People in flats and narrow houses have no room for a normal cupboard in the hall, so shoes pile up behind the door. They need a slim tilt-out shoe cabinet: closed, it looks like a plain white piece of furniture, and its compartments tip forward to show the shoes.

It stands against a masonry wall and may be fixed to it. The front must have nothing on it that catches a coat or a bag. The top takes post and small things, which must not roll off. There must be two places to hang keys or a bag, and a place off the floor for the damp shoes in daily use. A compartment must stay shut, and stay open, without being held.

The cabinet is sold by mail order in a flat pack, and the buyer builds it with ordinary hand tools. It is a low-priced product, so cost matters a great deal. The maker is a flat-pack furniture works. It has no supply of ready-faced board, and no labour for fitting or adjusting parts by hand.

| Target or limit | Value |
|---|---|
| Yearly volume | 10,000 |
| Capacity | at least 14 pairs |
| Largest shoe | 300 long, 90 high, 110 mm wide |
| Depth from wall | 270 mm at most |
| Width, with hanging places | 1,250 mm at most |
| Height | 1,150 mm at most |
| Reach of an open compartment beyond the front | 300 mm at most |
| Pull to open a compartment holding 5 kg | 30 N at most |
| Gaps beside and below a closed compartment | 3 mm at most |
| Load in each compartment | 5 kg |
| Load on the top | 10 kg |
| Load on each hanging place | 3 kg |
| Load on the place for daily shoes | 5 kg |
| Hand leaning on an open compartment | 150 N |
| Empty mass | 30 kg at most |

The designer's answer:

**What the limits ask for**

The shoes set the depth and the swing. The worst loads are a 150 N lean on the edge of an open flap, and a loaded flap dropped shut. The lean also tries to tip the cabinet off the wall.

**Fitting 14 pairs into a shallow box**

1. *Four flaps, two rows of shoes in each.* Shoes stand toe down. Four 110 mm shoes take 440 mm, and a cradle has 479 mm between its brackets: two pairs in a row, four in a flap and 16 in all. In the front row, screw tabs leave 427 mm near toe and heel, where shoes are narrower. With one row per flap, four flaps hold only 8 pairs. A third tier adds 445 mm and makes the cabinet 1,511 mm high.
2. *Two bays, not one wide flap per tier.* A full-width flap would carry twice the shoes and need about twice the pull, some 42 N.
3. *Depth.* The front is 15 mm thick. The front row is 91 mm deep, and the rear row 91 mm at the foot and 105 mm at the top, behind a 6 mm divider. The carcass is 236 mm deep plus a 3 mm back.

**Where the flap turns**

4. *Pivot 21 mm behind the face and 100 mm above the sill.* A hinge at the front's lower edge would send the top edge 401 × sin 70° = 377 mm into the hall. This pivot gives 272 mm.
   - The front's lower outer edge is rounded to 2 mm. It reaches √(19² + 95²) + 2 = 98.9 mm from the pivot, so it clears the sill by 1.1 mm; left square, it would clear by 0.8 mm. More than about 26 mm behind the face, it would strike.
   - A 300 mm shoe leaning on the rear board has its heel about 201 mm behind the pivot and 215.5 mm above it. It swings at 295 mm, and a heel against the back at √(215² + 215.5²) = 304 mm. In an opening of 400 mm the board above would be 300 mm up, and the second heel would jam. The opening is 430 mm high, which puts the board 330 mm up. With the pivot at 150 mm, a flap with all its shoes in the rear row would need 29 × 304 / 254 = 35 N.
   - The cradle's rounded lower rear corner swings at about 210 mm; the back is 215 mm behind the pivot.
5. *Weight is the latch.* I estimate an empty flap at 4.2 kg, with its centre of mass 44 mm behind the pivot when shut and 37 mm before it at 70° open. No spring or catch is needed. With 5 kg of shoes centred about 93 mm back, the pull is (4.2 × 44 + 5 × 93) × 9.81 / 304 = 21 N.
6. *A 26 mm finger slot over each front* replaces a handle and airs the shoes.

**Cradle, pins and stops**

7. *Moulded brackets.* Each flap hangs between two handed ABS fans, 11 mm thick. At 40,000 of each hand a year a mould pays, and one shot gives the pivot seat, the curved track, the board seats and the screw tabs. Walls are 3 mm and ribs 2 mm, with draft. The wall runs on behind the pockets between the ribs: open windows there would save 0.3 kg in all, but could pinch a finger.
8. *Steel pins pressed into the board.* The journal is 7.7 mm in an 8 mm seat. The shank is 14 mm, to spread the load in the MDF. An open channel lets the buyer slide the flap onto its pins.
9. *A stop on both sides.* A rubber ring on a steel bush runs in the track at 175 mm radius. It ends the travel both ways, keeps the flap on its pins and stops the cradle twisting. A lean at mid-width puts 150 × 293 / (2 × 175) = 126 N on each stop.
10. *Three loose boards.* The 9 mm toe board carries the shoes. Two equal 6 mm boards slide in behind snap lips, and the divider comes out for boots.

**Carcass and wall**

11. *Painted MDF, 15 mm.* With no faced board to be had, MDF can be painted on its faces and, once sealed, on its edges. The upright is 30 mm, because pivot holes 12 mm deep enter it from both faces at the same place.
12. *Cross rails, not shelves, between the tiers.* They are 80 mm deep. Full shelves would add 2 × 505 × 156 × 15 mm³ of MDF, about 1.8 kg.
13. *Rear rim.* It closes the rear of the tray, 21 mm above the top, and reaches 64 mm below the top to take two wall screws. The lean pulls on them with about 150 × 290 / 1,003 = 43 N in all, before counting the cabinet's own weight. At the front, where small things would otherwise roll off, a 15 mm square strip closes the tray. It lies flush with the carcass, four screws hold it from below, and the sides' corners are rounded only above it.

**Base and hooks**

14. *Bolted base of 15.9 mm square tube.* A welded base would not pack flat. Two welded leg frames and two loose rails do. The rails, with their upper faces 24 mm above the floor, take the daily shoes: 50 N in the middle of one gives 50 × 1,012 / 4 / 300 = 42 MPa. A 1.2 mm wall holds no useful thread, so weld nuts close the rail ends.
15. *Two stainless hooks* on the left side.

**Making**

- Carcass boards, cross rails and fronts: routed and drilled, then painted. Blind holes leave at least 3 mm of board.
- Backs, rims and cradle boards: sawn rectangles; the rims and backs are also drilled.
- Brackets: injection moulded, with a slide for the screw holes.
- Pins and bushes: cold headed and zinc plated.
- Legs, top bars and rails: sawn tube, powder coated after welding, with the rail threads masked.
- Hooks: stamped, tumbled and polished.
- Bought: cams and their bolts, dowels, inserts, screws, nails, buffers, weld nuts, foot caps and wall plugs.

**Assembly**

1. The works welds and coats the base parts, and fits pins, inserts and foot caps.
2. The buyer screws the front rim to the top and joins the cross rails to the upright, then adds the top, the rear rim and both sides, and turns the cams.
3. The bottom is screwed on and the backs are nailed, which squares the carcass.
4. The base is bolted together and to the bottom.
5. The cabinet is screwed to the wall through the empty upper bays, and tried with a tug.
6. Each cradle is built on its front, slid level onto its pins and swung half shut. The stops are then screwed on through the tracks.
7. The hooks go on.

**Check against the brief**

| Target | Verdict |
|---|---|
| 14 pairs | Met: 16 |
| Largest shoe | Met, whichever way the soles face: 90 mm go into rows 91 mm deep, and even a heel against the back swings at √(215² + 215.5²) = 304 mm, under a board 330 mm up |
| Depth 270 mm | Met: 239 mm |
| Width 1,250 mm | Met: 1,097 mm over the hooks |
| Height 1,150 mm | Met: 1,066 mm |
| Reach 300 mm | Met: 272 mm |
| Pull 30 N | 21 N by estimate with both rows filled alike, and (4.2 × 44 + 5 × 143) × 9.81 / 304 = 29 N with all 5 kg in the rear row, where a front 30 mm lower would need 32 N; to be tested |
| Stays shut and open | To be tested; the hold open is thin with short shoes in the rear row only: the flap's own 4.2 × 0.037 × 9.81 = 1.5 Nm, less the shoes' 0.6 Nm, leaves 0.9 Nm, and in the lighter MDF about 0.7 × 1.5 − 0.6 = 0.5 Nm |
| Gaps 3 mm | Not shown. Sides: 2.5 mm, or 3.0 mm with the flap's end play pushed to one side. Below: 3 mm, with the front's outer edge rounded to clear the sill. That leaves nothing for tolerances, which have to be worked out and the front enlarged to suit |
| 5 kg in a flap, 150 N lean | To be tested on the brackets; the lean puts 126 N on each stop at mid-width, and up to 150 × 293 / 175 = 251 N on one near the front's end |
| Small things stay on the top | Met: the tray is closed all round, 15 mm high at the front and 21 mm at the rear and sides |
| Nothing on the front to catch a coat or bag | Met: fronts, carcass and front rim lie flush, with no handle |
| Ordinary hand tools | Met: screwdriver, hex key and hammer, and a drill for the wall |
| 10 kg on the top | Met: 100 × 505 / 4 / 8,290 = 1.5 MPa; MDF breaks at about 20 MPa |
| 3 kg on a hook | Met: about 30 × 27 / 13 = 62 MPa across the countersink; 304 yields at about 205 MPa |
| 5 kg on the rails | Met: 42 MPa, against 235 MPa for the steel |
| Mass 30 kg | Missed: 38.4 kg in MDF. The MDF, about 34 kg of it, must be three tenths lighter, which costs more and leaves 38.4 − 0.3 × 34 = 28.2 kg before dampers and track covers: to be weighed. A quarter would leave 29.9 kg, and no room for them. It must first be tried for its hold on pins, inserts and screws |
| Low price | Not costed: it has to be before release, with the dampers, track covers and lighter MDF |

Weak spots:

- Nothing damps a falling flap. I estimate 700 N at each stop with 5 kg aboard, which brings the bracket's track rib close to its elastic limit. This needs testing first. This is a miss: each flap must get a damper that works only as the flap falls shut. It adds cost, but no pull. Its force, its travel and its seat on the bracket have to be worked out. The model below has no dampers, no track covers and no lighter MDF, and it can't be released without them.
- The open tracks in the brackets can pinch a finger, which is a miss too. They must be covered on the shoes' side once the stops are in. The cover has to be worked out: the stop's screw head stands 0.3 mm proud of the bracket there, and the divider slides out only 0.5 mm from it. The hollows facing the wall must still be checked for fingertips.
- Sliding the empty cabinet along the wall pries on the base inserts, by an estimated 380 N each. The lighter MDF must be tried at that pull, and the guide must have the cabinet lifted, not slid.
- The cabinet is too shallow to be used without its wall screws. The guide has them driven, and tried with a tug, before any flap is hung.

design.py (build123d, millimetres) builds the pieces and their assembly, and ends with product, the parts list, where each made piece names the folder of its shop programs. Its other words: bodies: what moves as one, the first standing still; joins: how the copies of a body hold; joints: a tree, each at 0 in the pose drawn; stops: copies that meet at the end of a range; order: each copy with the way it comes from, and how far; show: about six seconds of the product at work; stands: false if it is held, hung or bolted down; mounted: what a wall, door or bench holds; carries: the load of its use; yearly: how many are made in a year; spec: the ratings, loads, sizes and flows of such a product.

FILE: design.py
"""Shoe cabinet: four tilt-out flaps in a flat-pack carcass on a steel tube base."""
from math import cos, degrees, radians, sin, tan

from build123d import *


WIDTH, DEPTH, BOARD = 1070, 236, 15
LEG_H, OPENING_H, UPRIGHT_T = 140, 430, 30
RIM_UP, RIM_H, CORNER_R = 21, 100, 6  # the sides' corners are rounded only above the front rim
NOTCH_R = 8  # the upright is notched round the rim
CROSS_W = 80  # depth of the cross rails between the rows
BACK_T, BACK_INSET = 3, 2  # two nailed backs
WALL_SCREW_X, WALL_SCREW_Z = 342, 1003

INNER = WIDTH / 2 - BOARD
BAY_W = INNER - UPRIGHT_T / 2
BAY_X = INNER - BAY_W / 2
FLOOR_Z = LEG_H + BOARD
ROWS = (0, OPENING_H + BOARD)  # this and the next heights count from FLOOR_Z
UPRIGHT_H = ROWS[1] + OPENING_H
SIDE_H = UPRIGHT_H + BOARD + RIM_UP
CROSS_Z, TOP_Z, RIM_Z = OPENING_H + BOARD / 2, UPRIGHT_H + BOARD / 2, SIDE_H - RIM_H / 2
TOP_D, RIM_Y = DEPTH - BOARD, DEPTH - BOARD / 2
BACK_W, BACK_H, BACK_Z = WIDTH / 2 - BACK_INSET, UPRIGHT_H + BOARD - BACK_INSET, LEG_H + BACK_INSET

# Connectors: 15 mm cam fitting with a 34 mm bolt, and 8 x 30 dowels, on the 32 mm grid except in the cross rails
CAM_D, CAM_DEEP, CAM_REACH = 15, 12, 34
BOLT_PILOT, BOLT_BORE = 5, 8
UPRIGHT_BOLT_X = (BOARD - UPRIGHT_T) / 2
DOWEL_D, DOWEL_L, DOWEL_IN = 8, 30, 10
FACE_DEEP, EDGE_DEEP = 11, 20
TOP_CAMS = (54, 182)
TOP_DOWELS = (86, 150)
CROSS_CAMS, CROSS_DOWELS = (40,), (16, 64)
RIM_DOWELS = (-32, 0)
SCREW_CLEAR, SCREW_HEAD, SCREW_PILOT, SCREW_DEEP = 5.5, 10, 3.5, 27
BOTTOM_SCREWS, RIM_SCREWS = (70, DEPTH - 70), (-400, -130, 130, 400)
BOTTOM_DOWELS = (22, DEPTH - 22)
INSERT_D, INSERT_L, INSERT_BORE, INSERT_DEEP = 10, 10, 8, 12  # M6 screw-in insert for an 8 mm hole
INSERT_SUNK = 0.2  # so that what is screwed on is clamped to the board
NAIL_ROWS, NAIL_COLUMNS = 5, 4

# Flaps
SIDE_GAP, UNDER_GAP, FINGER_SLOT = 2.5, 3, 26
FRONT_W, FRONT_H = BAY_W - 2 * SIDE_GAP, OPENING_H - UNDER_GAP - FINGER_SLOT
FRONT_R = 2  # on the lower outer edge, which swings close over the sill
PIVOT_Y = 21  # close behind the front, so that its lower edge clears the sill
PIVOT_Z = 100  # low, so that the hand pulls on a long lever and heels swing under the board above
OPEN = 70  # past the balance point, even with shoes in the rear row only
TRACK_R, STOP_ANGLE = 175, 82  # the stop stands in a curved track of the bracket
STOP_Y = PIVOT_Y + TRACK_R * cos(radians(STOP_ANGLE))
STOP_Z = PIVOT_Z + TRACK_R * sin(radians(STOP_ANGLE))
COLLAR_D, COLLAR_T, EDGE_R = 20, 1.5, 0.3  # pivot pins and stop bushes stand on the board with a collar
PIN_D, PIN_L, SHANK_D, SHANK_L, SHANK_GRIP = 8, 7.5, 14, 11, 0.08  # a thick shank spares the board
BUSH_D, BUSH_BORE, BUSH_L = 10, 6.3, 10
BUFFER_D, BUFFER_L = 20, 8
RUN, END_PLAY, TRACK_PLAY = 0.3, 0.5, 0.9  # on the diameter, along the axis, and each side of the stop

# Tilt bracket and cradle, measured from the pivot
WALL, RIB, RIB_H, SEAT_WALL, SEAT_H, ROOT_R, DRAFT = 3, 2, 8, 2.4, 8, 0.8, 1
FAN_T, FAN_R, FAN_REAR, FAN_CORNER_R, BAND, WINDOW_R = WALL + RIB_H, 210, 260, 8, 18, 10
FRONT_Y, FOOT_Z = BOARD - PIVOT_Y, UNDER_GAP - PIVOT_Z
FAN_CROWN, FAN_HEEL = (80, 210), (188.5, FOOT_Z)
MOUTH, THROAT = (24, FOOT_Z), (PIN_D / 2, -60)  # the funnel that finds the pivot pin
STRUTS = (171, 179)  # two ribs back the track's end, where the flap falls shut on its buffer
CRADLE_W = BAY_W - 2 * (COLLAR_T + END_PLAY + FAN_T)
SHELF_W, SHELF_T, TOE_W, TOE_T = 200, 6, 180, 9
SEAT_PLAY, SAWN_PLAY = 0.6, 1  # on a board's thickness, and on its width and length
SLAT_L = CRADLE_W - SAWN_PLAY
REAR_ANGLE = 86
DIVIDER, REAR, TOE = Location((88, 30), 90), Location((192, 45), REAR_ANGLE), Location((87.5, -89))
SEATS = ((DIVIDER, SHELF_W, SHELF_T), (REAR, SHELF_W, SHELF_T), (TOE, TOE_W, TOE_T))
LIP_R, LIP_H = 3, SAWN_PLAY / 2 + 0.8
TABS = (-50, 150, 190)  # two share the hand's pull at the top
TAB_W, TAB_H, GUSSET_FOOT, GUSSET_TIP = 24, 26, 17, 5
TAB_HOLE_Z, TAB_HOLE, TAB_PILOT, TAB_PILOT_DEEP = 16, 4.3, 2.8, 12

# Base: 5/8 inch square tube
TUBE, TUBE_R = 15.875, 2
TUBE_WALL = 1.2
TUBE_BORE = TUBE - 2 * TUBE_WALL
LEG_X, LEG_PITCH, RAIL_Z = 514, 184, 16
LEG_YS = ((DEPTH - LEG_PITCH) / 2, (DEPTH + LEG_PITCH) / 2)
RAIL_L = 2 * LEG_X - TUBE
M6, M6_CLEAR = 6, 6.6
BASE_BOLTS, ACCESS_D = (-72, -24, 24, 72), 11.5
PLUG_W, PLUG_L, PLUG_SUNK = 13.2, 5, 1.5  # sunk, so that its weld stays below the tube's end
CAP_T = 2

# Hooks
HOOK_W, HOOK_T, HOOK_R = 14, 3.04, 3.2
HOOK_H, HOOK_OUT, HOOK_TIP = 51, 27, 17
HOOK_HOLES, HOOK_HOLE, HOOK_SINK = (22, 42), 4, 7
HOOK_PILOT, HOOK_DEEP = 2.5, 12
HOOK_YS, HOOK_Z = (46, DEPTH - 46), 979

X, Y, Z = Vector(1, 0, 0), Vector(0, 1, 0), Vector(0, 0, 1)
MIN, MID, MAX = Align.MIN, Align.CENTER, Align.MAX
UP, DOWN = (MID, MID, MIN), (MID, MID, MAX)


def at(point, way):
    """A place whose z axis points the given way."""
    return Plane(origin=point, z_dir=way).location


def bore(points, face, d, depth=None, sink=None):
    """Holes in the face that looks the given way, in the part being built."""
    with Locations([at(point, face) for point in points]):
        if sink:
            CounterSinkHole(d / 2, sink / 2, counter_sink_angle=90)
        else:
            Hole(d / 2, depth)


def bore_bay_wall(x, hand):
    """Holes for the pivots, the stops and the cross rail, in the face at x."""
    bore([(x, PIVOT_Y, row + PIVOT_Z) for row in ROWS], X * hand, SHANK_D, INSERT_DEEP)
    bore([(x, STOP_Y, row + STOP_Z) for row in ROWS], X * hand, INSERT_BORE, INSERT_DEEP)
    bore([(x, y, CROSS_Z) for y in CROSS_CAMS], X * hand, BOLT_PILOT, FACE_DEEP)
    bore([(x, y, CROSS_Z) for y in CROSS_DOWELS], X * hand, DOWEL_D, FACE_DEEP)


def bore_ends(length, cams, dowels):
    """Cam, bolt and dowel holes at both ends of a level board."""
    for end in (-1, 1):
        bore([(end * (length / 2 - CAM_REACH), y, -BOARD / 2) for y in cams], -Z, CAM_D, CAM_DEEP)
        bore([(end * length / 2, y, 0) for y in cams], X * end, BOLT_BORE, CAM_REACH)
        bore([(end * length / 2, y, 0) for y in dowels], X * end, DOWEL_D, EDGE_DEEP)


def side(hand):
    """The inner face lies at x = 0 and looks toward hand."""
    with BuildPart() as part:
        with BuildSketch(Plane.YZ) as outline:
            Rectangle(DEPTH, SIDE_H, align=MIN)
            fillet(outline.vertices().sort_by_distance((0, SIDE_H))[0], CORNER_R)
        extrude(amount=-hand * BOARD)
        bore_bay_wall(0, hand)
        bore([(-hand * BOARD / 2, y, 0) for y in BOTTOM_SCREWS], -Z, SCREW_PILOT, SCREW_DEEP)
        bore([(-hand * BOARD / 2, y, 0) for y in BOTTOM_DOWELS], -Z, DOWEL_D, EDGE_DEEP)
        bore([(0, y, TOP_Z) for y in TOP_CAMS], X * hand, BOLT_PILOT, FACE_DEEP)
        bore([(0, y, TOP_Z) for y in TOP_DOWELS], X * hand, DOWEL_D, FACE_DEEP)
        bore([(0, RIM_Y, RIM_Z + z) for z in RIM_DOWELS], X * hand, DOWEL_D, FACE_DEEP)
    return part.part


def make_left_side():
    with BuildPart() as part:
        add(side(1))
        bore([(-BOARD, y, HOOK_Z - FLOOR_Z + z) for y in HOOK_YS for z in HOOK_HOLES], -X, HOOK_PILOT, HOOK_DEEP)
    return part.part


def make_right_side():
    return side(-1)


def make_upright():
    with BuildPart() as part:
        with BuildSketch(Plane.YZ) as outline:
            Rectangle(DEPTH, UPRIGHT_H, align=MIN)
            notch = (TOP_D, SIDE_H - RIM_H - NOTCH_R)
            with Locations(notch):
                Rectangle(BOARD, RIM_H, align=MIN, mode=Mode.SUBTRACT)
            fillet(outline.vertices().sort_by_distance(notch)[0], NOTCH_R)
        extrude(amount=UPRIGHT_T / 2, both=True)
        for x, hand in UPRIGHT_FACES:
            bore_bay_wall(x, hand)
        bore([(-UPRIGHT_T / 2, y, UPRIGHT_H - CAM_REACH) for y in TOP_CAMS], -X, CAM_D, CAM_DEEP)
        bore([(UPRIGHT_BOLT_X, y, UPRIGHT_H) for y in TOP_CAMS], Z, BOLT_BORE, CAM_REACH)
        bore([(0, y, UPRIGHT_H) for y in TOP_DOWELS], Z, DOWEL_D, EDGE_DEEP)
        bore([(0, y, 0) for y in BOTTOM_SCREWS], -Z, SCREW_PILOT, SCREW_DEEP)
        bore([(0, y, 0) for y in BOTTOM_DOWELS], -Z, DOWEL_D, EDGE_DEEP)
    return part.part


def make_top():
    with BuildPart() as part:
        Box(2 * INNER, TOP_D, BOARD, align=(MID, MIN, MID))
        bore_ends(2 * INNER, TOP_CAMS, TOP_DOWELS)
        bore([(x, TOP_D, 0) for x in RIM_SCREWS], Y, SCREW_PILOT, SCREW_DEEP)
        bore([(UPRIGHT_BOLT_X, y, -BOARD / 2) for y in TOP_CAMS], -Z, BOLT_PILOT, FACE_DEEP)
        bore([(0, y, -BOARD / 2) for y in TOP_DOWELS], -Z, DOWEL_D, FACE_DEEP)
        bore([(x, BOARD / 2, -BOARD / 2) for x in RIM_SCREWS], -Z, HOOK_HOLE, sink=HOOK_SINK)
    return part.part


def make_cross_rail():
    with BuildPart() as part:
        Box(BAY_W, CROSS_W, BOARD, align=(MID, MIN, MID))
        bore_ends(BAY_W, CROSS_CAMS, CROSS_DOWELS)
    return part.part


def make_bottom():
    with BuildPart() as part:
        Box(WIDTH, DEPTH, BOARD, align=(MID, MIN, MIN))
        bore([(x, y, 0) for x in WALL_XS for y in BOTTOM_SCREWS], -Z, SCREW_CLEAR, sink=SCREW_HEAD)
        bore([(x, y, BOARD) for x in WALL_XS for y in BOTTOM_DOWELS], Z, DOWEL_D, FACE_DEEP)
        bore([(x, y, 0) for x, y in OVER_BASE], -Z, INSERT_BORE, INSERT_DEEP)
    return part.part


def make_rear_rim():
    """Closes the tray, and reaches down behind the top to take the wall screws."""
    with BuildPart() as part:
        Box(2 * INNER, BOARD, RIM_H)
        bore([(x, BOARD / 2, TOP_Z - RIM_Z) for x in RIM_SCREWS], Y, SCREW_CLEAR, sink=SCREW_HEAD)
        for end in (-1, 1):
            bore([(end * INNER, 0, z) for z in RIM_DOWELS], X * end, DOWEL_D, EDGE_DEEP)
            bore([(end * WALL_SCREW_X, -BOARD / 2, WALL_SCREW_Z - FLOOR_Z - RIM_Z)], -Y, SCREW_CLEAR, sink=SCREW_HEAD)
    return part.part


def make_front_rim():
    """Closes the tray's front; screws as thick as the hooks' hold it from below."""
    with BuildPart() as part:
        Box(2 * INNER, BOARD, BOARD, align=UP)
        bore([(x, 0, 0) for x in RIM_SCREWS], -Z, HOOK_PILOT, HOOK_DEEP)
    return part.part


def make_back():
    with BuildPart() as part:
        Box(BACK_W, BACK_T, BACK_H, align=(MIN, MID, MIN))
        bore([(WALL_SCREW_X, 0, WALL_SCREW_Z - BACK_Z)], Y, SCREW_CLEAR)
    return part.part


def make_front():
    """The origin lies on the inner face, level with the pivot."""
    with BuildPart() as part:
        with Locations((0, 0, FOOT_Z)):
            Box(FRONT_W, BOARD, FRONT_H, align=(MID, MAX, MIN))
        fillet(part.edges().sort_by_distance((0, -BOARD, FOOT_Z))[0], FRONT_R)
        bore([(x, 0, z) for x, z in TAB_SCREWS], Y, TAB_PILOT, TAB_PILOT_DEEP)
    return part.part


def make_shoe_board():
    with BuildPart() as part:
        Box(SHELF_W, SHELF_T, SLAT_L)
    return part.part


def make_toe_board():
    with BuildPart() as part:
        Box(TOE_W, TOE_T, SLAT_L)
    return part.part


def make_left_bracket():
    """A fan about the pivot, with ribs toward the wall and seats toward the cradle: x runs to the rear, y up, z inward."""
    with BuildSketch() as fan:
        ear = Vector(FAN_HEEL) + X.rotate(Axis.Z, REAR_ANGLE) * FAN_REAR
        Polygon((FRONT_Y, FOOT_Z), FAN_HEEL, ear, FAN_CROWN, (FRONT_Y, FAN_CROWN[1]), align=None)
        fillet(fan.vertices().sort_by(Axis.X)[-2:], FAN_CORNER_R)
        fillet(fan.vertices().sort_by_distance(FAN_CROWN)[0], FAN_R)
    with BuildSketch() as channel:  # the flap slides onto its pins; the stops then keep it there
        Polygon((-PIN_D / 2, 0), (-PIN_D / 2, FOOT_Z), MOUTH, THROAT, (PIN_D / 2, 0), align=None)
        Circle(PIN_D / 2)
    with BuildSketch() as windows:
        add(offset(fan.sketch, -BAND, mode=Mode.PRIVATE))
        Circle(TRACK_R - BUFFER_D / 2 - BAND, mode=Mode.INTERSECT)
        Rectangle(2 * MOUTH[0] + BAND, -FOOT_Z, align=(MID, MAX), mode=Mode.SUBTRACT)
        with Locations(DIVIDER, (0, 0)):
            Rectangle(2 * FAN_R, 2 * BAND, mode=Mode.SUBTRACT)
        fillet(windows.vertices(), WINDOW_R)
    short = degrees(TRACK_PLAY / TRACK_R)  # the track's ends meet the buffer when shut and when open
    track = CenterArc((0, 0), TRACK_R, STOP_ANGLE - OPEN + short, OPEN - 2 * short)
    with BuildSketch() as hollow:  # leaves ribs round the edge, the track, the channel and the windows
        add(offset(fan.sketch, -RIB, mode=Mode.PRIVATE))
        SlotArc(track, BUFFER_D + 2 * TRACK_PLAY + 2 * WALL, mode=Mode.SUBTRACT)
        add(offset(channel.sketch, WALL, mode=Mode.PRIVATE), mode=Mode.SUBTRACT)
        add(offset(windows.sketch, RIB, mode=Mode.PRIVATE), mode=Mode.SUBTRACT)
        Rectangle(2 * FAN_R, RIB, mode=Mode.SUBTRACT)  # a spoke braces the pivot's seat
        with Locations([(FRONT_Y, y) for y in STRUTS]):
            Rectangle(STOP_Y - BOARD, RIB, align=(MIN, MID), mode=Mode.SUBTRACT)
        offset(amount=-RIB)
        offset(amount=RIB)  # in and out again rounds the corners
    with BuildPart() as part:
        extrude(fan.sketch, FAN_T, -Z)
        with BuildSketch(Plane.XY.offset(-WALL)):
            add([hollow.sketch, channel.sketch, windows.sketch])  # the wall shuts the windows, to spare fingers
        extrude(amount=RIB_H, dir=-Z, mode=Mode.SUBTRACT)
        with BuildSketch():
            SlotArc(track, BUFFER_D + 2 * TRACK_PLAY)
        extrude(amount=FAN_T, dir=-Z, mode=Mode.SUBTRACT)
        walls = part.faces().filter_by(Plane.XY, reverse=True).sort_by(Axis.X)
        draft(walls[1:], Plane.XY, -DRAFT / 2)  # a slide forms the face that lies on the front
        fillet(part.faces().filter_by(Plane.XY).group_by(Axis.Z)[1].sort_by_distance((0, 0))[1:].edges(), ROOT_R)
        with BuildSketch():
            for place, width, thickness in SEATS:
                with Locations(place):
                    RectangleRounded(width + SAWN_PLAY + 2 * SEAT_WALL, thickness + SEAT_PLAY + 2 * SEAT_WALL, RIB)
                    Rectangle(width + SAWN_PLAY, thickness + SEAT_PLAY, mode=Mode.SUBTRACT)
            with Locations(DIVIDER, REAR), Locations((SHELF_W / 2, 0)):  # open, so that the divider comes out for boots
                Rectangle(BAND, BAND, mode=Mode.SUBTRACT)
        extrude(amount=SEAT_H, dir=Z, taper=DRAFT)
        with Locations(DIVIDER, REAR), Locations(((SHELF_W - SAWN_PLAY) / 2 + LIP_R, 0)):
            Cone(LIP_R, LIP_R / 3, LIP_H, align=UP)  # the board snaps past this lip, as the fan gives way
        with Locations([(FRONT_Y, y) for y in TABS]):
            add(screw_tab())
    return part.part


def screw_tab():
    """A tab between two gussets."""
    with BuildPart() as part:
        with BuildSketch(Plane.XZ):
            Polygon((0, 0), (GUSSET_FOOT, 0), (GUSSET_TIP, TAB_H), (0, TAB_H), align=None)
        extrude(amount=TAB_W / 2, both=True)
        with Locations((WALL, 0)):
            Box(GUSSET_FOOT, TAB_W - 2 * RIB, TAB_H, align=(MIN, MID, MIN), mode=Mode.SUBTRACT)
        draft(part.faces().filter_by(Plane.XZ) + part.faces().filter_by(Plane.YZ).sort_by(Axis.X)[1:], Plane.XY, DRAFT / 2)
        fillet(part.faces().sort_by_distance((WALL, 0, TAB_H / 2))[0].edges().sort_by(SortBy.LENGTH)[-2:], ROOT_R)
        bore([(0, 0, TAB_HOLE_Z)], -X, TAB_HOLE)
    return part.part


def make_right_bracket():
    return mirror(make_left_bracket(), Plane.XY)


def make_pivot_pin():
    """Its knurled shank is pressed into the board up to the collar, which sets the flap's end play."""
    with BuildPart() as part:
        Cylinder((SHANK_D + SHANK_GRIP) / 2, SHANK_L, align=DOWN)
        Cylinder(COLLAR_D / 2, COLLAR_T, align=UP)
        Cylinder((PIN_D - RUN) / 2, COLLAR_T + PIN_L, align=UP)
        fillet(part.edges().filter_by(GeomType.CIRCLE).filter_by(lambda edge: abs(edge.center().Z) > EDGE_R), EDGE_R)
    return part.part


def make_bush():
    """The stop: its screw clamps the collar to the board, and the buffer turns on it."""
    with BuildPart() as part:
        Cylinder(COLLAR_D / 2, COLLAR_T, align=UP)
        Cylinder((BUSH_D - RUN) / 2, BUSH_L, align=UP)
        fillet(part.edges().filter_by(GeomType.CIRCLE), EDGE_R)
        Hole(BUSH_BORE / 2)
    return part.part


def tube(plane, length):
    with BuildPart() as part:
        with BuildSketch(plane):
            RectangleRounded(TUBE, TUBE, TUBE_R)
            RectangleRounded(TUBE_BORE, TUBE_BORE, TUBE_R - TUBE_WALL, mode=Mode.SUBTRACT)
        extrude(amount=length)
    return part.part


def make_leg():
    with BuildPart() as part:
        add(tube(Plane.XY.offset(CAP_T), LEG_H))
        split(bisect_by=Plane((0, 0, LEG_H - TUBE / 2), z_dir=-Y - Z))
        bore([(0, 0, RAIL_Z)], X, M6_CLEAR)
    return part.part


def make_top_bar():
    """Mitred and welded to two legs"""
    with BuildPart() as part:
        add(tube(Plane.XZ.offset(-DEPTH / 2), DEPTH))
        for end in (-1, 1):
            split(bisect_by=Plane((0, end * LEG_PITCH / 2, 0), z_dir=Z - Y * end))
        bore([(0, y, 0) for y in BASE_BOLTS], Z, M6_CLEAR)
        bore([(0, y, -TUBE / 2) for y in BASE_BOLTS], -Z, ACCESS_D, TUBE / 2)  # the heads bear on the upper wall
    return part.part


def make_rail():
    return tube(Plane.YZ.offset(-RAIL_L / 2), RAIL_L)


def make_hook():
    """The back lies on x = 0, the arm on z = 0."""
    with BuildPart() as part:
        back, tip, arm = -HOOK_T / 2, HOOK_T / 2 - HOOK_OUT, HOOK_T / 2
        ends = (back, HOOK_H - HOOK_W / 2), (tip, HOOK_TIP - HOOK_W / 2)
        with BuildSketch(Plane.XZ):
            with BuildLine():
                FilletPolyline(ends[0], (back, arm), (tip, arm), ends[1], radius=HOOK_R + HOOK_T / 2)
            trace(line_width=HOOK_T)
        extrude(amount=HOOK_W / 2, both=True)
        with BuildSketch(*[Plane((x, 0, z), Y, X) for x, z in ends]):  # round ends
            Circle(HOOK_W / 2)
            Rectangle(HOOK_W, HOOK_W, align=(MID, MAX), mode=Mode.SUBTRACT)
        extrude(amount=HOOK_T / 2, both=True)
        bore([(-HOOK_T, 0, z) for z in HOOK_HOLES], -X, HOOK_HOLE, sink=HOOK_SINK)
    return part.part

# Bought parts

def make_cam():
    """Locked: the bolt comes from -x through the slit; half a turn brings the mouth to it."""
    hollow_r, mouth, slit = 4.5, 7, 3.8
    with BuildPart() as part:
        Cylinder((CAM_D - RUN) / 2, CAM_DEEP, align=DOWN)
        with Locations((0, 0, -BOARD / 2)):
            Cylinder(hollow_r, mouth, mode=Mode.SUBTRACT)  # the eccentric ramp is drawn round
            with Locations((0, -mouth / 2)):
                Box(CAM_D, CAM_D, slit, align=(MID, MIN, MID), mode=Mode.SUBTRACT)
            with Locations((-1, 0, mouth / 2)):
                Box(CAM_D, mouth, CAM_DEEP, align=(MIN, MID, MAX), mode=Mode.SUBTRACT)
        cross_recess(0, 8)
    return part.part


def make_cam_bolt():
    with BuildPart() as part:
        Cylinder(3, 10, align=DOWN)  # thread
        Cylinder(3.75, CAM_REACH - 9, align=UP)  # sleeve
        Cylinder(1.75, CAM_REACH, align=UP)  # neck
        with Locations((0, 0, CAM_REACH)):
            Cylinder(3.25, 3.65, align=DOWN)  # head
    return part.part


def make_dowel():
    with BuildPart() as part:
        with Locations((0, 0, -DOWEL_IN)):
            Cylinder(DOWEL_D / 2, DOWEL_L, align=UP)  # the flutes that grip in the holes are left off
        chamfer(part.edges().filter_by(GeomType.CIRCLE), 1)
    return part.part


def make_insert():
    with BuildPart() as part:
        Cylinder(INSERT_D / 2, INSERT_L, align=DOWN)
        Hole(M6 / 2)
    return part.part


def make_buffer():
    with BuildPart() as part:
        Cylinder(BUFFER_D / 2, BUFFER_L, align=UP)
        Hole(BUSH_D / 2)
    return part.part


def make_rail_plug():
    with BuildPart() as part:
        with BuildSketch():
            RectangleRounded(PLUG_W, PLUG_W, 1)
        extrude(amount=-PLUG_L)
        Hole(M6 / 2)
    return part.part


def make_foot_cap():
    """The fins are drawn as they lie in the tube."""
    with BuildPart() as part:
        with BuildSketch():
            RectangleRounded(TUBE, TUBE, TUBE_R)
        extrude(amount=-CAP_T)
        Box(11, 11, 9, align=UP)
        with BuildSketch(*[Plane.XY.offset(z) for z in (2, 4.5, 7)]):
            RectangleRounded(TUBE_BORE + 0.05, TUBE_BORE + 0.05, 1)
        extrude(amount=0.8)
        Box(8, 8, 9, align=UP, mode=Mode.SUBTRACT)
    return part.part


def make_wall_plug():
    with BuildPart() as part:
        Cylinder(4, 40, align=DOWN)
        Hole(SCREW_PILOT / 2)
    return part.part


def make_nail():
    with BuildPart() as part:
        Cylinder(0.8, 16, align=DOWN)
        Cylinder(1.75, 0.4, align=UP)
    return part.part

def cross_recess(z, span):
    with BuildSketch(Plane.XY.offset(z)) as cross:
        Rectangle(span, span / 5)
        Rectangle(span / 5, span)
    extrude(cross.sketch, -span / 4, mode=Mode.SUBTRACT)


def make_wood_screw(d, length):
    with BuildPart() as part:
        with BuildSketch(Plane.XZ):
            Polygon((0, 0), (0, -length), (0.2, -length), (d / 2, 1.2 * d - length), (d / 2, -d / 2), (d, 0), align=None)
        revolve(axis=Axis.Z)
        cross_recess(0, d)
    return part.part


def make_bracket_screw():
    with BuildPart() as part:
        with BuildSketch(Plane.XZ):
            Polygon((0, -15), (0.2, -15), (2, -11), (2, 0), (4, 0), (4, 1.6), (2.5, 2.9), (0, 2.9), align=None)
        revolve(axis=Axis.Z)
        cross_recess(2.9, 4)
    return part.part


def make_button_screw(length, flange=False):
    with BuildPart() as part:
        Cylinder(5.25, 3.3, align=UP)
        fillet(part.edges().sort_by(Axis.Z)[-1], 2.8)
        if flange:
            Cylinder(6.8, 1.2, align=UP)
        Cylinder(M6 / 2, length, align=DOWN)
        with BuildSketch(part.faces().sort_by(Axis.Z)[-1]):
            RegularPolygon(2, 6, major_radius=False)
        extrude(amount=-2.1, mode=Mode.SUBTRACT)
    return part.part


# Places. The four bay walls, left to right: the face's x and the way it looks
WALLS = ((-INNER, 1), (-UPRIGHT_T / 2, -1), (UPRIGHT_T / 2, 1), (INNER, -1))
SIDES, UPRIGHT_FACES = WALLS[::3], WALLS[1:3]
WALL_XS = (-INNER - BOARD / 2, 0, INNER + BOARD / 2)
OVER_BASE = [(x, DEPTH / 2 + y) for x in (-LEG_X, LEG_X) for y in BASE_BOLTS]
TAB_SCREWS = [(end * (CRADLE_W / 2 - TAB_HOLE_Z), z) for end in (-1, 1) for z in TABS]
TAB_FACE = FRONT_Y + WALL - TAB_HOLE_Z * tan(radians(DRAFT / 2))
FLAPS = [Pos(x, PIVOT_Y, FLOOR_Z + row + PIVOT_Z) for row in ROWS for x in (-BAY_X, BAY_X)]
FLAP_NAMES = ("lower left", "lower right", "upper left", "upper right")
PIVOTS = [at((x, PIVOT_Y, FLOOR_Z + row + PIVOT_Z), X * hand) for row in ROWS for x, hand in WALLS]
STOPS = [at((x, STOP_Y, FLOOR_Z + row + STOP_Z), X * hand) for row in ROWS for x, hand in WALLS]
LEGS = [Pos(x, y) * Rot(Z=turn) for x in (-LEG_X, LEG_X) for y, turn in zip(LEG_YS, (0, 180))]
RAIL_ENDS = [at((end * RAIL_L / 2, y, RAIL_Z), X * end) for end in (-1, 1) for y in LEG_YS]
ANCHORS = [at((x, TOP_D, WALL_SCREW_Z), -Y) for x in (-WALL_SCREW_X, WALL_SCREW_X)]
HOOKS = [Pos(-WIDTH / 2, y, HOOK_Z) for y in HOOK_YS]
NAILS = [(end * (BOARD / 2 + INNER * i / (NAIL_COLUMNS - 1)), DEPTH + BACK_T,
          FLOOR_Z - BOARD / 2 + (RIM_Z - BOARD / 2) * k / (NAIL_ROWS - 1))
         for end in (-1, 1) for i in range(NAIL_COLUMNS) for k in range(NAIL_ROWS)
         if i in (0, NAIL_COLUMNS - 1) or k in (0, NAIL_ROWS - 1)]


def connectors(in_cross_rail, in_top):
    """Point on the drilled face, way into the other board, and the face of that board that shows the cam."""
    return ([(Vector(x, y, FLOOR_Z + CROSS_Z), X * hand, -Z) for x, hand in WALLS for y in in_cross_rail]
            + [(Vector(x, y, FLOOR_Z + TOP_Z), X * hand, -Z) for x, hand in SIDES for y in in_top])


CAMS = connectors(CROSS_CAMS, TOP_CAMS)
CAMS += [(Vector(UPRIGHT_BOLT_X, y, FLOOR_Z + UPRIGHT_H), -Z, -X) for y in TOP_CAMS]
DOWELS = [at(point, way) for point, way, _ in connectors(CROSS_DOWELS, TOP_DOWELS)]
DOWELS += [at((0, y, FLOOR_Z + UPRIGHT_H), -Z) for y in TOP_DOWELS]
DOWELS += [at((x, RIM_Y, FLOOR_Z + RIM_Z + z), X * hand) for x, hand in SIDES for z in RIM_DOWELS]
DOWELS += [at((x, y, FLOOR_Z + DOWEL_IN - FACE_DEEP), Z) for x in WALL_XS for y in BOTTOM_DOWELS]

if __name__ == "__main__":
    cross_rail, back, front = make_cross_rail(), make_back(), make_front()
    left_bracket, right_bracket = make_left_bracket(), make_right_bracket()
    pivot_pin, bush, buffer = make_pivot_pin(), make_bush(), make_buffer()
    shoe_board, toe_board, hook = make_shoe_board(), make_toe_board(), make_hook()
    leg, top_bar, rail, rail_plug, foot_cap = make_leg(), make_top_bar(), make_rail(), make_rail_plug(), make_foot_cap()
    cam, cam_bolt, dowel, insert, nail = make_cam(), make_cam_bolt(), make_dowel(), make_insert(), make_nail()
    carcass_screw, wall_screw, hook_screw = make_wood_screw(5, 40), make_wood_screw(5, 70), make_wood_screw(3.5, 15)
    front_rim_screw = make_wood_screw(3.5, 25)
    rail_bolt, bush_screw = make_button_screw(25, flange=True), make_button_screw(20, flange=True)
    base_bolt, bracket_screw, wall_plug = make_button_screw(10), make_bracket_screw(), make_wall_plug()
    across = Plane.YZ.location
    assembly = Compound(children=[
        Pos(0, 0, LEG_H) * make_bottom(),  # Bottom-1
        Pos(-INNER, 0, FLOOR_Z) * make_left_side(),  # Left side-1
        Pos(INNER, 0, FLOOR_Z) * make_right_side(),  # Right side-1
        Pos(0, 0, FLOOR_Z) * make_upright(),  # Upright-1
        Pos(0, 0, FLOOR_Z + TOP_Z) * make_top(),  # Top-1
        Pos(0, RIM_Y, FLOOR_Z + RIM_Z) * make_rear_rim(),  # Rear rim-1
        Pos(0, BOARD / 2, FLOOR_Z + UPRIGHT_H + BOARD) * make_front_rim(),  # Front rim-1
        *[Pos(x, 0, FLOOR_Z + CROSS_Z) * cross_rail for x in (-BAY_X, BAY_X)],  # Cross rail
        *[Pos(0, DEPTH + BACK_T / 2, BACK_Z) * Rot(Z=turn) * back for turn in (180, 0)],  # Back
        *[flap * Pos(Y=FRONT_Y) * front for flap in FLAPS],  # Front
        *[flap * Pos(X=-CRADLE_W / 2) * across * left_bracket for flap in FLAPS],  # Left bracket
        *[flap * Pos(X=CRADLE_W / 2) * across * right_bracket for flap in FLAPS],  # Right bracket
        *[flap * across * seat * Pos(X=-SAWN_PLAY / 2) * shoe_board for flap in FLAPS for seat in (DIVIDER, REAR)],  # Shoe board
        *[flap * across * TOE * toe_board for flap in FLAPS],  # Toe board
        *[flap * at((x, TAB_FACE, z), Y) * bracket_screw for flap in FLAPS for x, z in TAB_SCREWS],  # Bracket screw
        *[place * pivot_pin for place in PIVOTS],  # Pivot pin
        *[place * bush for place in STOPS],  # Bush
        *[place * Pos(Z=BUSH_L - BUFFER_L) * buffer for place in STOPS],  # Buffer
        *[place * Pos(Z=BUSH_L) * bush_screw for place in STOPS],  # Bush screw
        *[place * Pos(Z=-INSERT_SUNK) * insert for place in STOPS],  # Insert
        *[at((x, y, LEG_H + INSERT_SUNK), -Z) * insert for x, y in OVER_BASE],  # Insert
        *[place * leg for place in LEGS],  # Leg
        *[place * Pos(Z=CAP_T) * foot_cap for place in LEGS],  # Foot cap
        *[Pos(x, DEPTH / 2, LEG_H - TUBE / 2) * top_bar for x in (-LEG_X, LEG_X)],  # Top bar
        *[Pos(0, y, RAIL_Z) * rail for y in LEG_YS],  # Rail
        *[place * Pos(Z=-PLUG_SUNK) * rail_plug for place in RAIL_ENDS],  # Rail plug
        *[place * Pos(Z=TUBE) * rail_bolt for place in RAIL_ENDS],  # Rail bolt
        *[at((x, y, LEG_H - TUBE_WALL), -Z) * base_bolt for x, y in OVER_BASE],  # Base bolt
        *[place * hook for place in HOOKS],  # Hook
        *[place * at((-HOOK_T, 0, z), -X) * hook_screw for place in HOOKS for z in HOOK_HOLES],  # Hook screw
        *[Plane(point + way * CAM_REACH + face * BOARD / 2, way, face).location * cam for point, way, face in CAMS],  # Cam
        *[at(point, way) * cam_bolt for point, way, _ in CAMS],  # Cam bolt
        *[place * dowel for place in DOWELS],  # Dowel
        *[at((x, y, LEG_H), -Z) * carcass_screw for x in WALL_XS for y in BOTTOM_SCREWS],  # Carcass screw
        *[at((x, DEPTH, FLOOR_Z + TOP_Z), Y) * carcass_screw for x in RIM_SCREWS],  # Carcass screw
        *[at((x, BOARD / 2, FLOOR_Z + UPRIGHT_H), -Z) * front_rim_screw for x in RIM_SCREWS],  # Front rim screw
        *[at(point, Y) * nail for point in NAILS],  # Nail
        *[place * wall_screw for place in ANCHORS],  # Wall screw
        *[place * Pos(Z=-BOARD - BACK_T) * wall_plug for place in ANCHORS],  # Wall plug
    ])


def copies(name, *numbers):
    return [f"{name}-{n}" for n in numbers]


def run(name, first, last):
    return copies(name, *range(first, last + 1))


def put(names, way, travel=60):
    return {"put": names, "from": way, "travel": travel}


def lock_cams(*numbers):
    return [{**put([f"Cam-{n}"], face, 20), "turn": {"at": point + way * CAM_REACH, "axis": face, "angle": 180}}
            for n, (point, way, face) in enumerate(CAMS, 1) if n in numbers]


def fit_flap(n):
    """The cradle is built on its front, slid level onto its pivot pins and swung up; then the stops go in."""
    steps = [
        {"group": f"cradle {n}", "steps": [
            {"put": [f"Front-{n}"]},
            put([f"Left bracket-{n}"], Y), put(run("Bracket screw", 6 * n - 5, 6 * n - 3), Y, 20),
            put([f"Toe board-{n}"], X),
            put([f"Right bracket-{n}"], X), put(run("Bracket screw", 6 * n - 2, 6 * n), Y, 20),
            put([f"Shoe board-{2 * n}"], Y.rotate(Axis.X, REAR_ANGLE), FAN_REAR),
            put([f"Shoe board-{2 * n - 1}"], Z, FAN_REAR)]},
        {**put([f"@cradle {n}"], -Y, DEPTH), "turn": {"at": FLAPS[n - 1].position, "axis": X, "angle": 90}}]
    for k, way in ((2 * n - 1, X), (2 * n, -X)):
        path = [way * 50, Z * (OPENING_H - FINGER_SLOT / 2 - STOP_Z), -Y * 80]
        steps += [{"put": [f"{name}-{k}"], "path": path} for name in ("Bush", "Buffer", "Bush screw")]
    return steps


def wall_fittings(k):
    """What bay wall k carries for its two flaps."""
    return copies("Pivot pin", k, k + len(WALLS)) + copies("Insert", k, k + len(WALLS))


def made(material, finish, *names):
    return {name: {"folder": name.lower().replace(" ", "_"), "material": material, "finish": finish} for name in names}


def thread(male, d, pitch, length):
    return {"male": male, "d": d, "pitch": pitch, "from": [0, 0, 0], "to": [0, 0, length]}


product = {
    "name": "Shoe cabinet with four tilt-out flaps",
    "yearly": 10000,
    "pieces": {
        **made("MDF", "white paint", "Bottom", "Left side", "Right side", "Upright", "Top",
               "Rear rim", "Front rim", "Cross rail", "Back", "Front", "Shoe board", "Toe board"),
        **made("ABS", "black plastic", "Left bracket", "Right bracket"),
        **made("cold-heading steel C10C", "zinc steel", "Pivot pin", "Bush"),
        **made("mild steel S235", "white paint", "Leg", "Top bar", "Rail"),  # powder coat
        **made("stainless steel 304", "stainless steel", "Hook"),
        "Foot cap": {"bought": "finned plug for 5/8 inch square tube", "material": "LDPE", "finish": "white plastic"},
        "Rail plug": {"bought": "square weld nut M6 for 5/8 inch square tube, unplated", "material": "mild steel S235",
                      "finish": "steel", "threads": [thread(False, M6, 1, -PLUG_L)]},
        "Buffer": {"bought": "rubber spacer ring 20 x 10 x 8, 70 Shore A", "material": "rubber EPDM",
                   "finish": "black rubber"},
        "Bracket screw": {"bought": "pan head chipboard screw 4x15", "material": "steel", "finish": "zinc steel",
                          "threads": [thread(True, 4, -1.8, -15)]},
        "Bush screw": {"bought": "flanged button head screw M6x20", "material": "steel", "finish": "zinc steel",
                       "threads": [thread(True, M6, 1, -20)]},
        "Rail bolt": {"bought": "flanged button head screw M6x25", "material": "steel", "finish": "zinc steel",
                      "threads": [thread(True, M6, 1, -25)]},  # its flange spans the leg's face, up to the side walls
        "Base bolt": {"bought": "ISO7380 M6x10", "finish": "zinc steel"},
        "Hook screw": {"bought": "WOOD 3.5x15"},
        "Front rim screw": {"bought": "WOOD 3.5x25"},
        "Carcass screw": {"bought": "WOOD 5x40"},
        "Wall screw": {"bought": "WOOD 5x70"},
        "Wall plug": {"bought": "nylon wall plug 8 x 40", "material": "PA6", "finish": "grey plastic"},
        "Insert": {"bought": "screw-in furniture insert M6, 10 x 10", "material": "zinc", "finish": "zinc",
                   "threads": [thread(False, M6, 1, -INSERT_L), thread(True, INSERT_D, -2, -INSERT_L)]},
        "Cam": {"bought": "furniture connector cam 15 x 12", "material": "zinc", "finish": "zinc"},
        "Cam bolt": {"bought": "furniture connector bolt 34 for 5 mm holes", "material": "steel", "finish": "zinc steel",
                     "threads": [thread(True, 6, -2, -10)]},
        "Dowel": {"bought": "fluted beech dowel 8 x 30", "material": "beech", "finish": "beech"},
        "Nail": {"bought": "nail 1.6x16", "material": "steel", "finish": "zinc steel"},
    },
    "bodies": {"carcass": ["Bottom-1"], **{
        f"{name} flap": [f"Front-{n}", f"Left bracket-{n}", f"Right bracket-{n}", f"Toe board-{n}",
                         *run("Shoe board", 2 * n - 1, 2 * n), *run("Bracket screw", 6 * n - 5, 6 * n)]
        for n, name in enumerate(FLAP_NAMES, 1)}},
    "joins": [join for n in (1, 2, 3, 4) for join in (
        [f"Leg-{n}", f"Top bar-{(n + 1) // 2}", "weld"],  # MIG, round the mitre
        [f"Rail plug-{n}", f"Rail-{2 - n % 2}", "weld"],  # TIG, at the nut's four corners in the tube's open mouth
        [f"Foot cap-{n}", f"Leg-{n}", "press"])]
    + [[f"Pivot pin-{n}", f"{board}-1", "press"]
       for n, board in enumerate(["Left side", "Upright", "Upright", "Right side"] * len(ROWS), 1)]
    + [[f"Shoe board-{n}", f"{hand} bracket-{(n + 1) // 2}", "snap"] for n in range(1, 9) for hand in ("Left", "Right")],
    "joints": [{"name": name, "type": "hinge", "on": "carcass", "moves": f"{name} flap", "at": flap.position, "axis": X,
                "range": [0, OPEN]} for name, flap in zip(FLAP_NAMES, FLAPS)],
    # Weight holds each flap on its stops, shut and open: its centre of mass passes over the pivot
    "stops": [{"joint": name, "at": angle, "between": [f"{hand} bracket-{n}", f"Buffer-{2 * n - k}"]}
              for n, name in enumerate(FLAP_NAMES, 1) for hand, k in (("Left", 1), ("Right", 0)) for angle in (0, OPEN)],
    "order": [
        *[{"group": f"leg frame {n}", "steps": [
            {"put": [f"Top bar-{n}"]}, put(run("Leg", 2 * n - 1, 2 * n), -Z), put(run("Foot cap", 2 * n - 1, 2 * n), -Z)]}
          for n in (1, 2)],
        *[{"group": f"rail {n}", "steps": [
            {"put": [f"Rail-{n}"]}, put([f"Rail plug-{n}"], -X), put([f"Rail plug-{n + 2}"], X)]} for n in (1, 2)],
        {"group": "base", "steps": [
            {"put": ["@leg frame 1"]}, put(["@rail 1"], X), put(["@rail 2"], X), put(run("Rail bolt", 1, 2), -X),
            put(["@leg frame 2"], X), put(run("Rail bolt", 3, 4), X)]},
        {"group": "top", "steps": [
            {"put": ["Top-1"]}, put(["Front rim-1"], Z), put(run("Front rim screw", 1, len(RIM_SCREWS)), -Z),
            put(run("Cam bolt", 9, 10) + run("Dowel", 13, 14), -Z)]},
        {"group": "bottom", "steps": [
            {"put": ["Bottom-1"]}, put(run("Insert", 9, 16), -Z), put(run("Dowel", 19, 24), Z)]},
        {"group": "left side", "steps": [{"put": ["Left side-1"]}, put(
            wall_fittings(1) + copies("Cam bolt", 1, 5, 6) + copies("Dowel", 1, 2, 9, 10, 15, 16), X)]},
        {"group": "right side", "steps": [{"put": ["Right side-1"]}, put(
            wall_fittings(4) + copies("Cam bolt", 4, 7, 8) + copies("Dowel", 7, 8, 11, 12, 17, 18), -X)]},
        {"put": ["Upright-1"]},
        put(wall_fittings(2) + ["Cam bolt-2"] + copies("Dowel", 3, 4), -X),
        put(wall_fittings(3) + ["Cam bolt-3"] + copies("Dowel", 5, 6), X),
        put(["Cross rail-1"], -X), put(["Cross rail-2"], X), *lock_cams(2, 3),
        put(["@top"], Z), *lock_cams(9, 10),
        put(["Rear rim-1"], Y), put(run("Carcass screw", 7, 10), Y),
        put(["@left side"], -X), put(["@right side"], X), *lock_cams(1, 4, 5, 6, 7, 8),
        put(["@bottom"], -Z), put(run("Carcass screw", 1, 6), -Z),
        put(["Back-1"], Y), put(["Back-2"], Y), put(run("Nail", 1, len(NAILS)), Y),
        put(["@base"], -Z), put(run("Base bolt", 1, len(OVER_BASE)), -Z),
        put(run("Wall plug", 1, 2), Y), put(run("Wall screw", 1, 2), -Y),
        *[step for n in (1, 2, 3, 4) for step in fit_flap(n)],
        put(run("Hook", 1, 2), -X), put(run("Hook screw", 1, 4), -X),
    ],
    "show": [
        {"move": {"upper left": OPEN}, "seconds": 1.2},
        {"move": {"lower right": OPEN}, "seconds": 1.2},
        {"move": {"upper right": OPEN, "lower left": OPEN}, "seconds": 1.4},
        {"move": {"upper left": 0, "upper right": 0}, "seconds": 1.2},
        {"move": {"lower left": 0, "lower right": 0}, "seconds": 1.2},
    ],
    "carries": [{"on": ["Top-1"], "newtons": 100}, {"on": run("Rail", 1, 2), "newtons": 50},
                {"on": run("Hook", 1, 2), "newtons": 60},
                {"on": run("Toe board", 1, 4) + run("Shoe board", 1, 8), "newtons": 200}],
    # It rests on its feet, but is too shallow to stand free: it is screwed to two plugs in the wall
    "stands": False, "mounted": run("Wall plug", 1, 2),
    "spec": {"size": [WIDTH + HOOK_OUT, None, FLOOR_Z + SIDE_H], "grams": 38400,
             "loads": [{"joint": "upper left", "newtons": 150}]},  # a hand leaning on an open flap
}
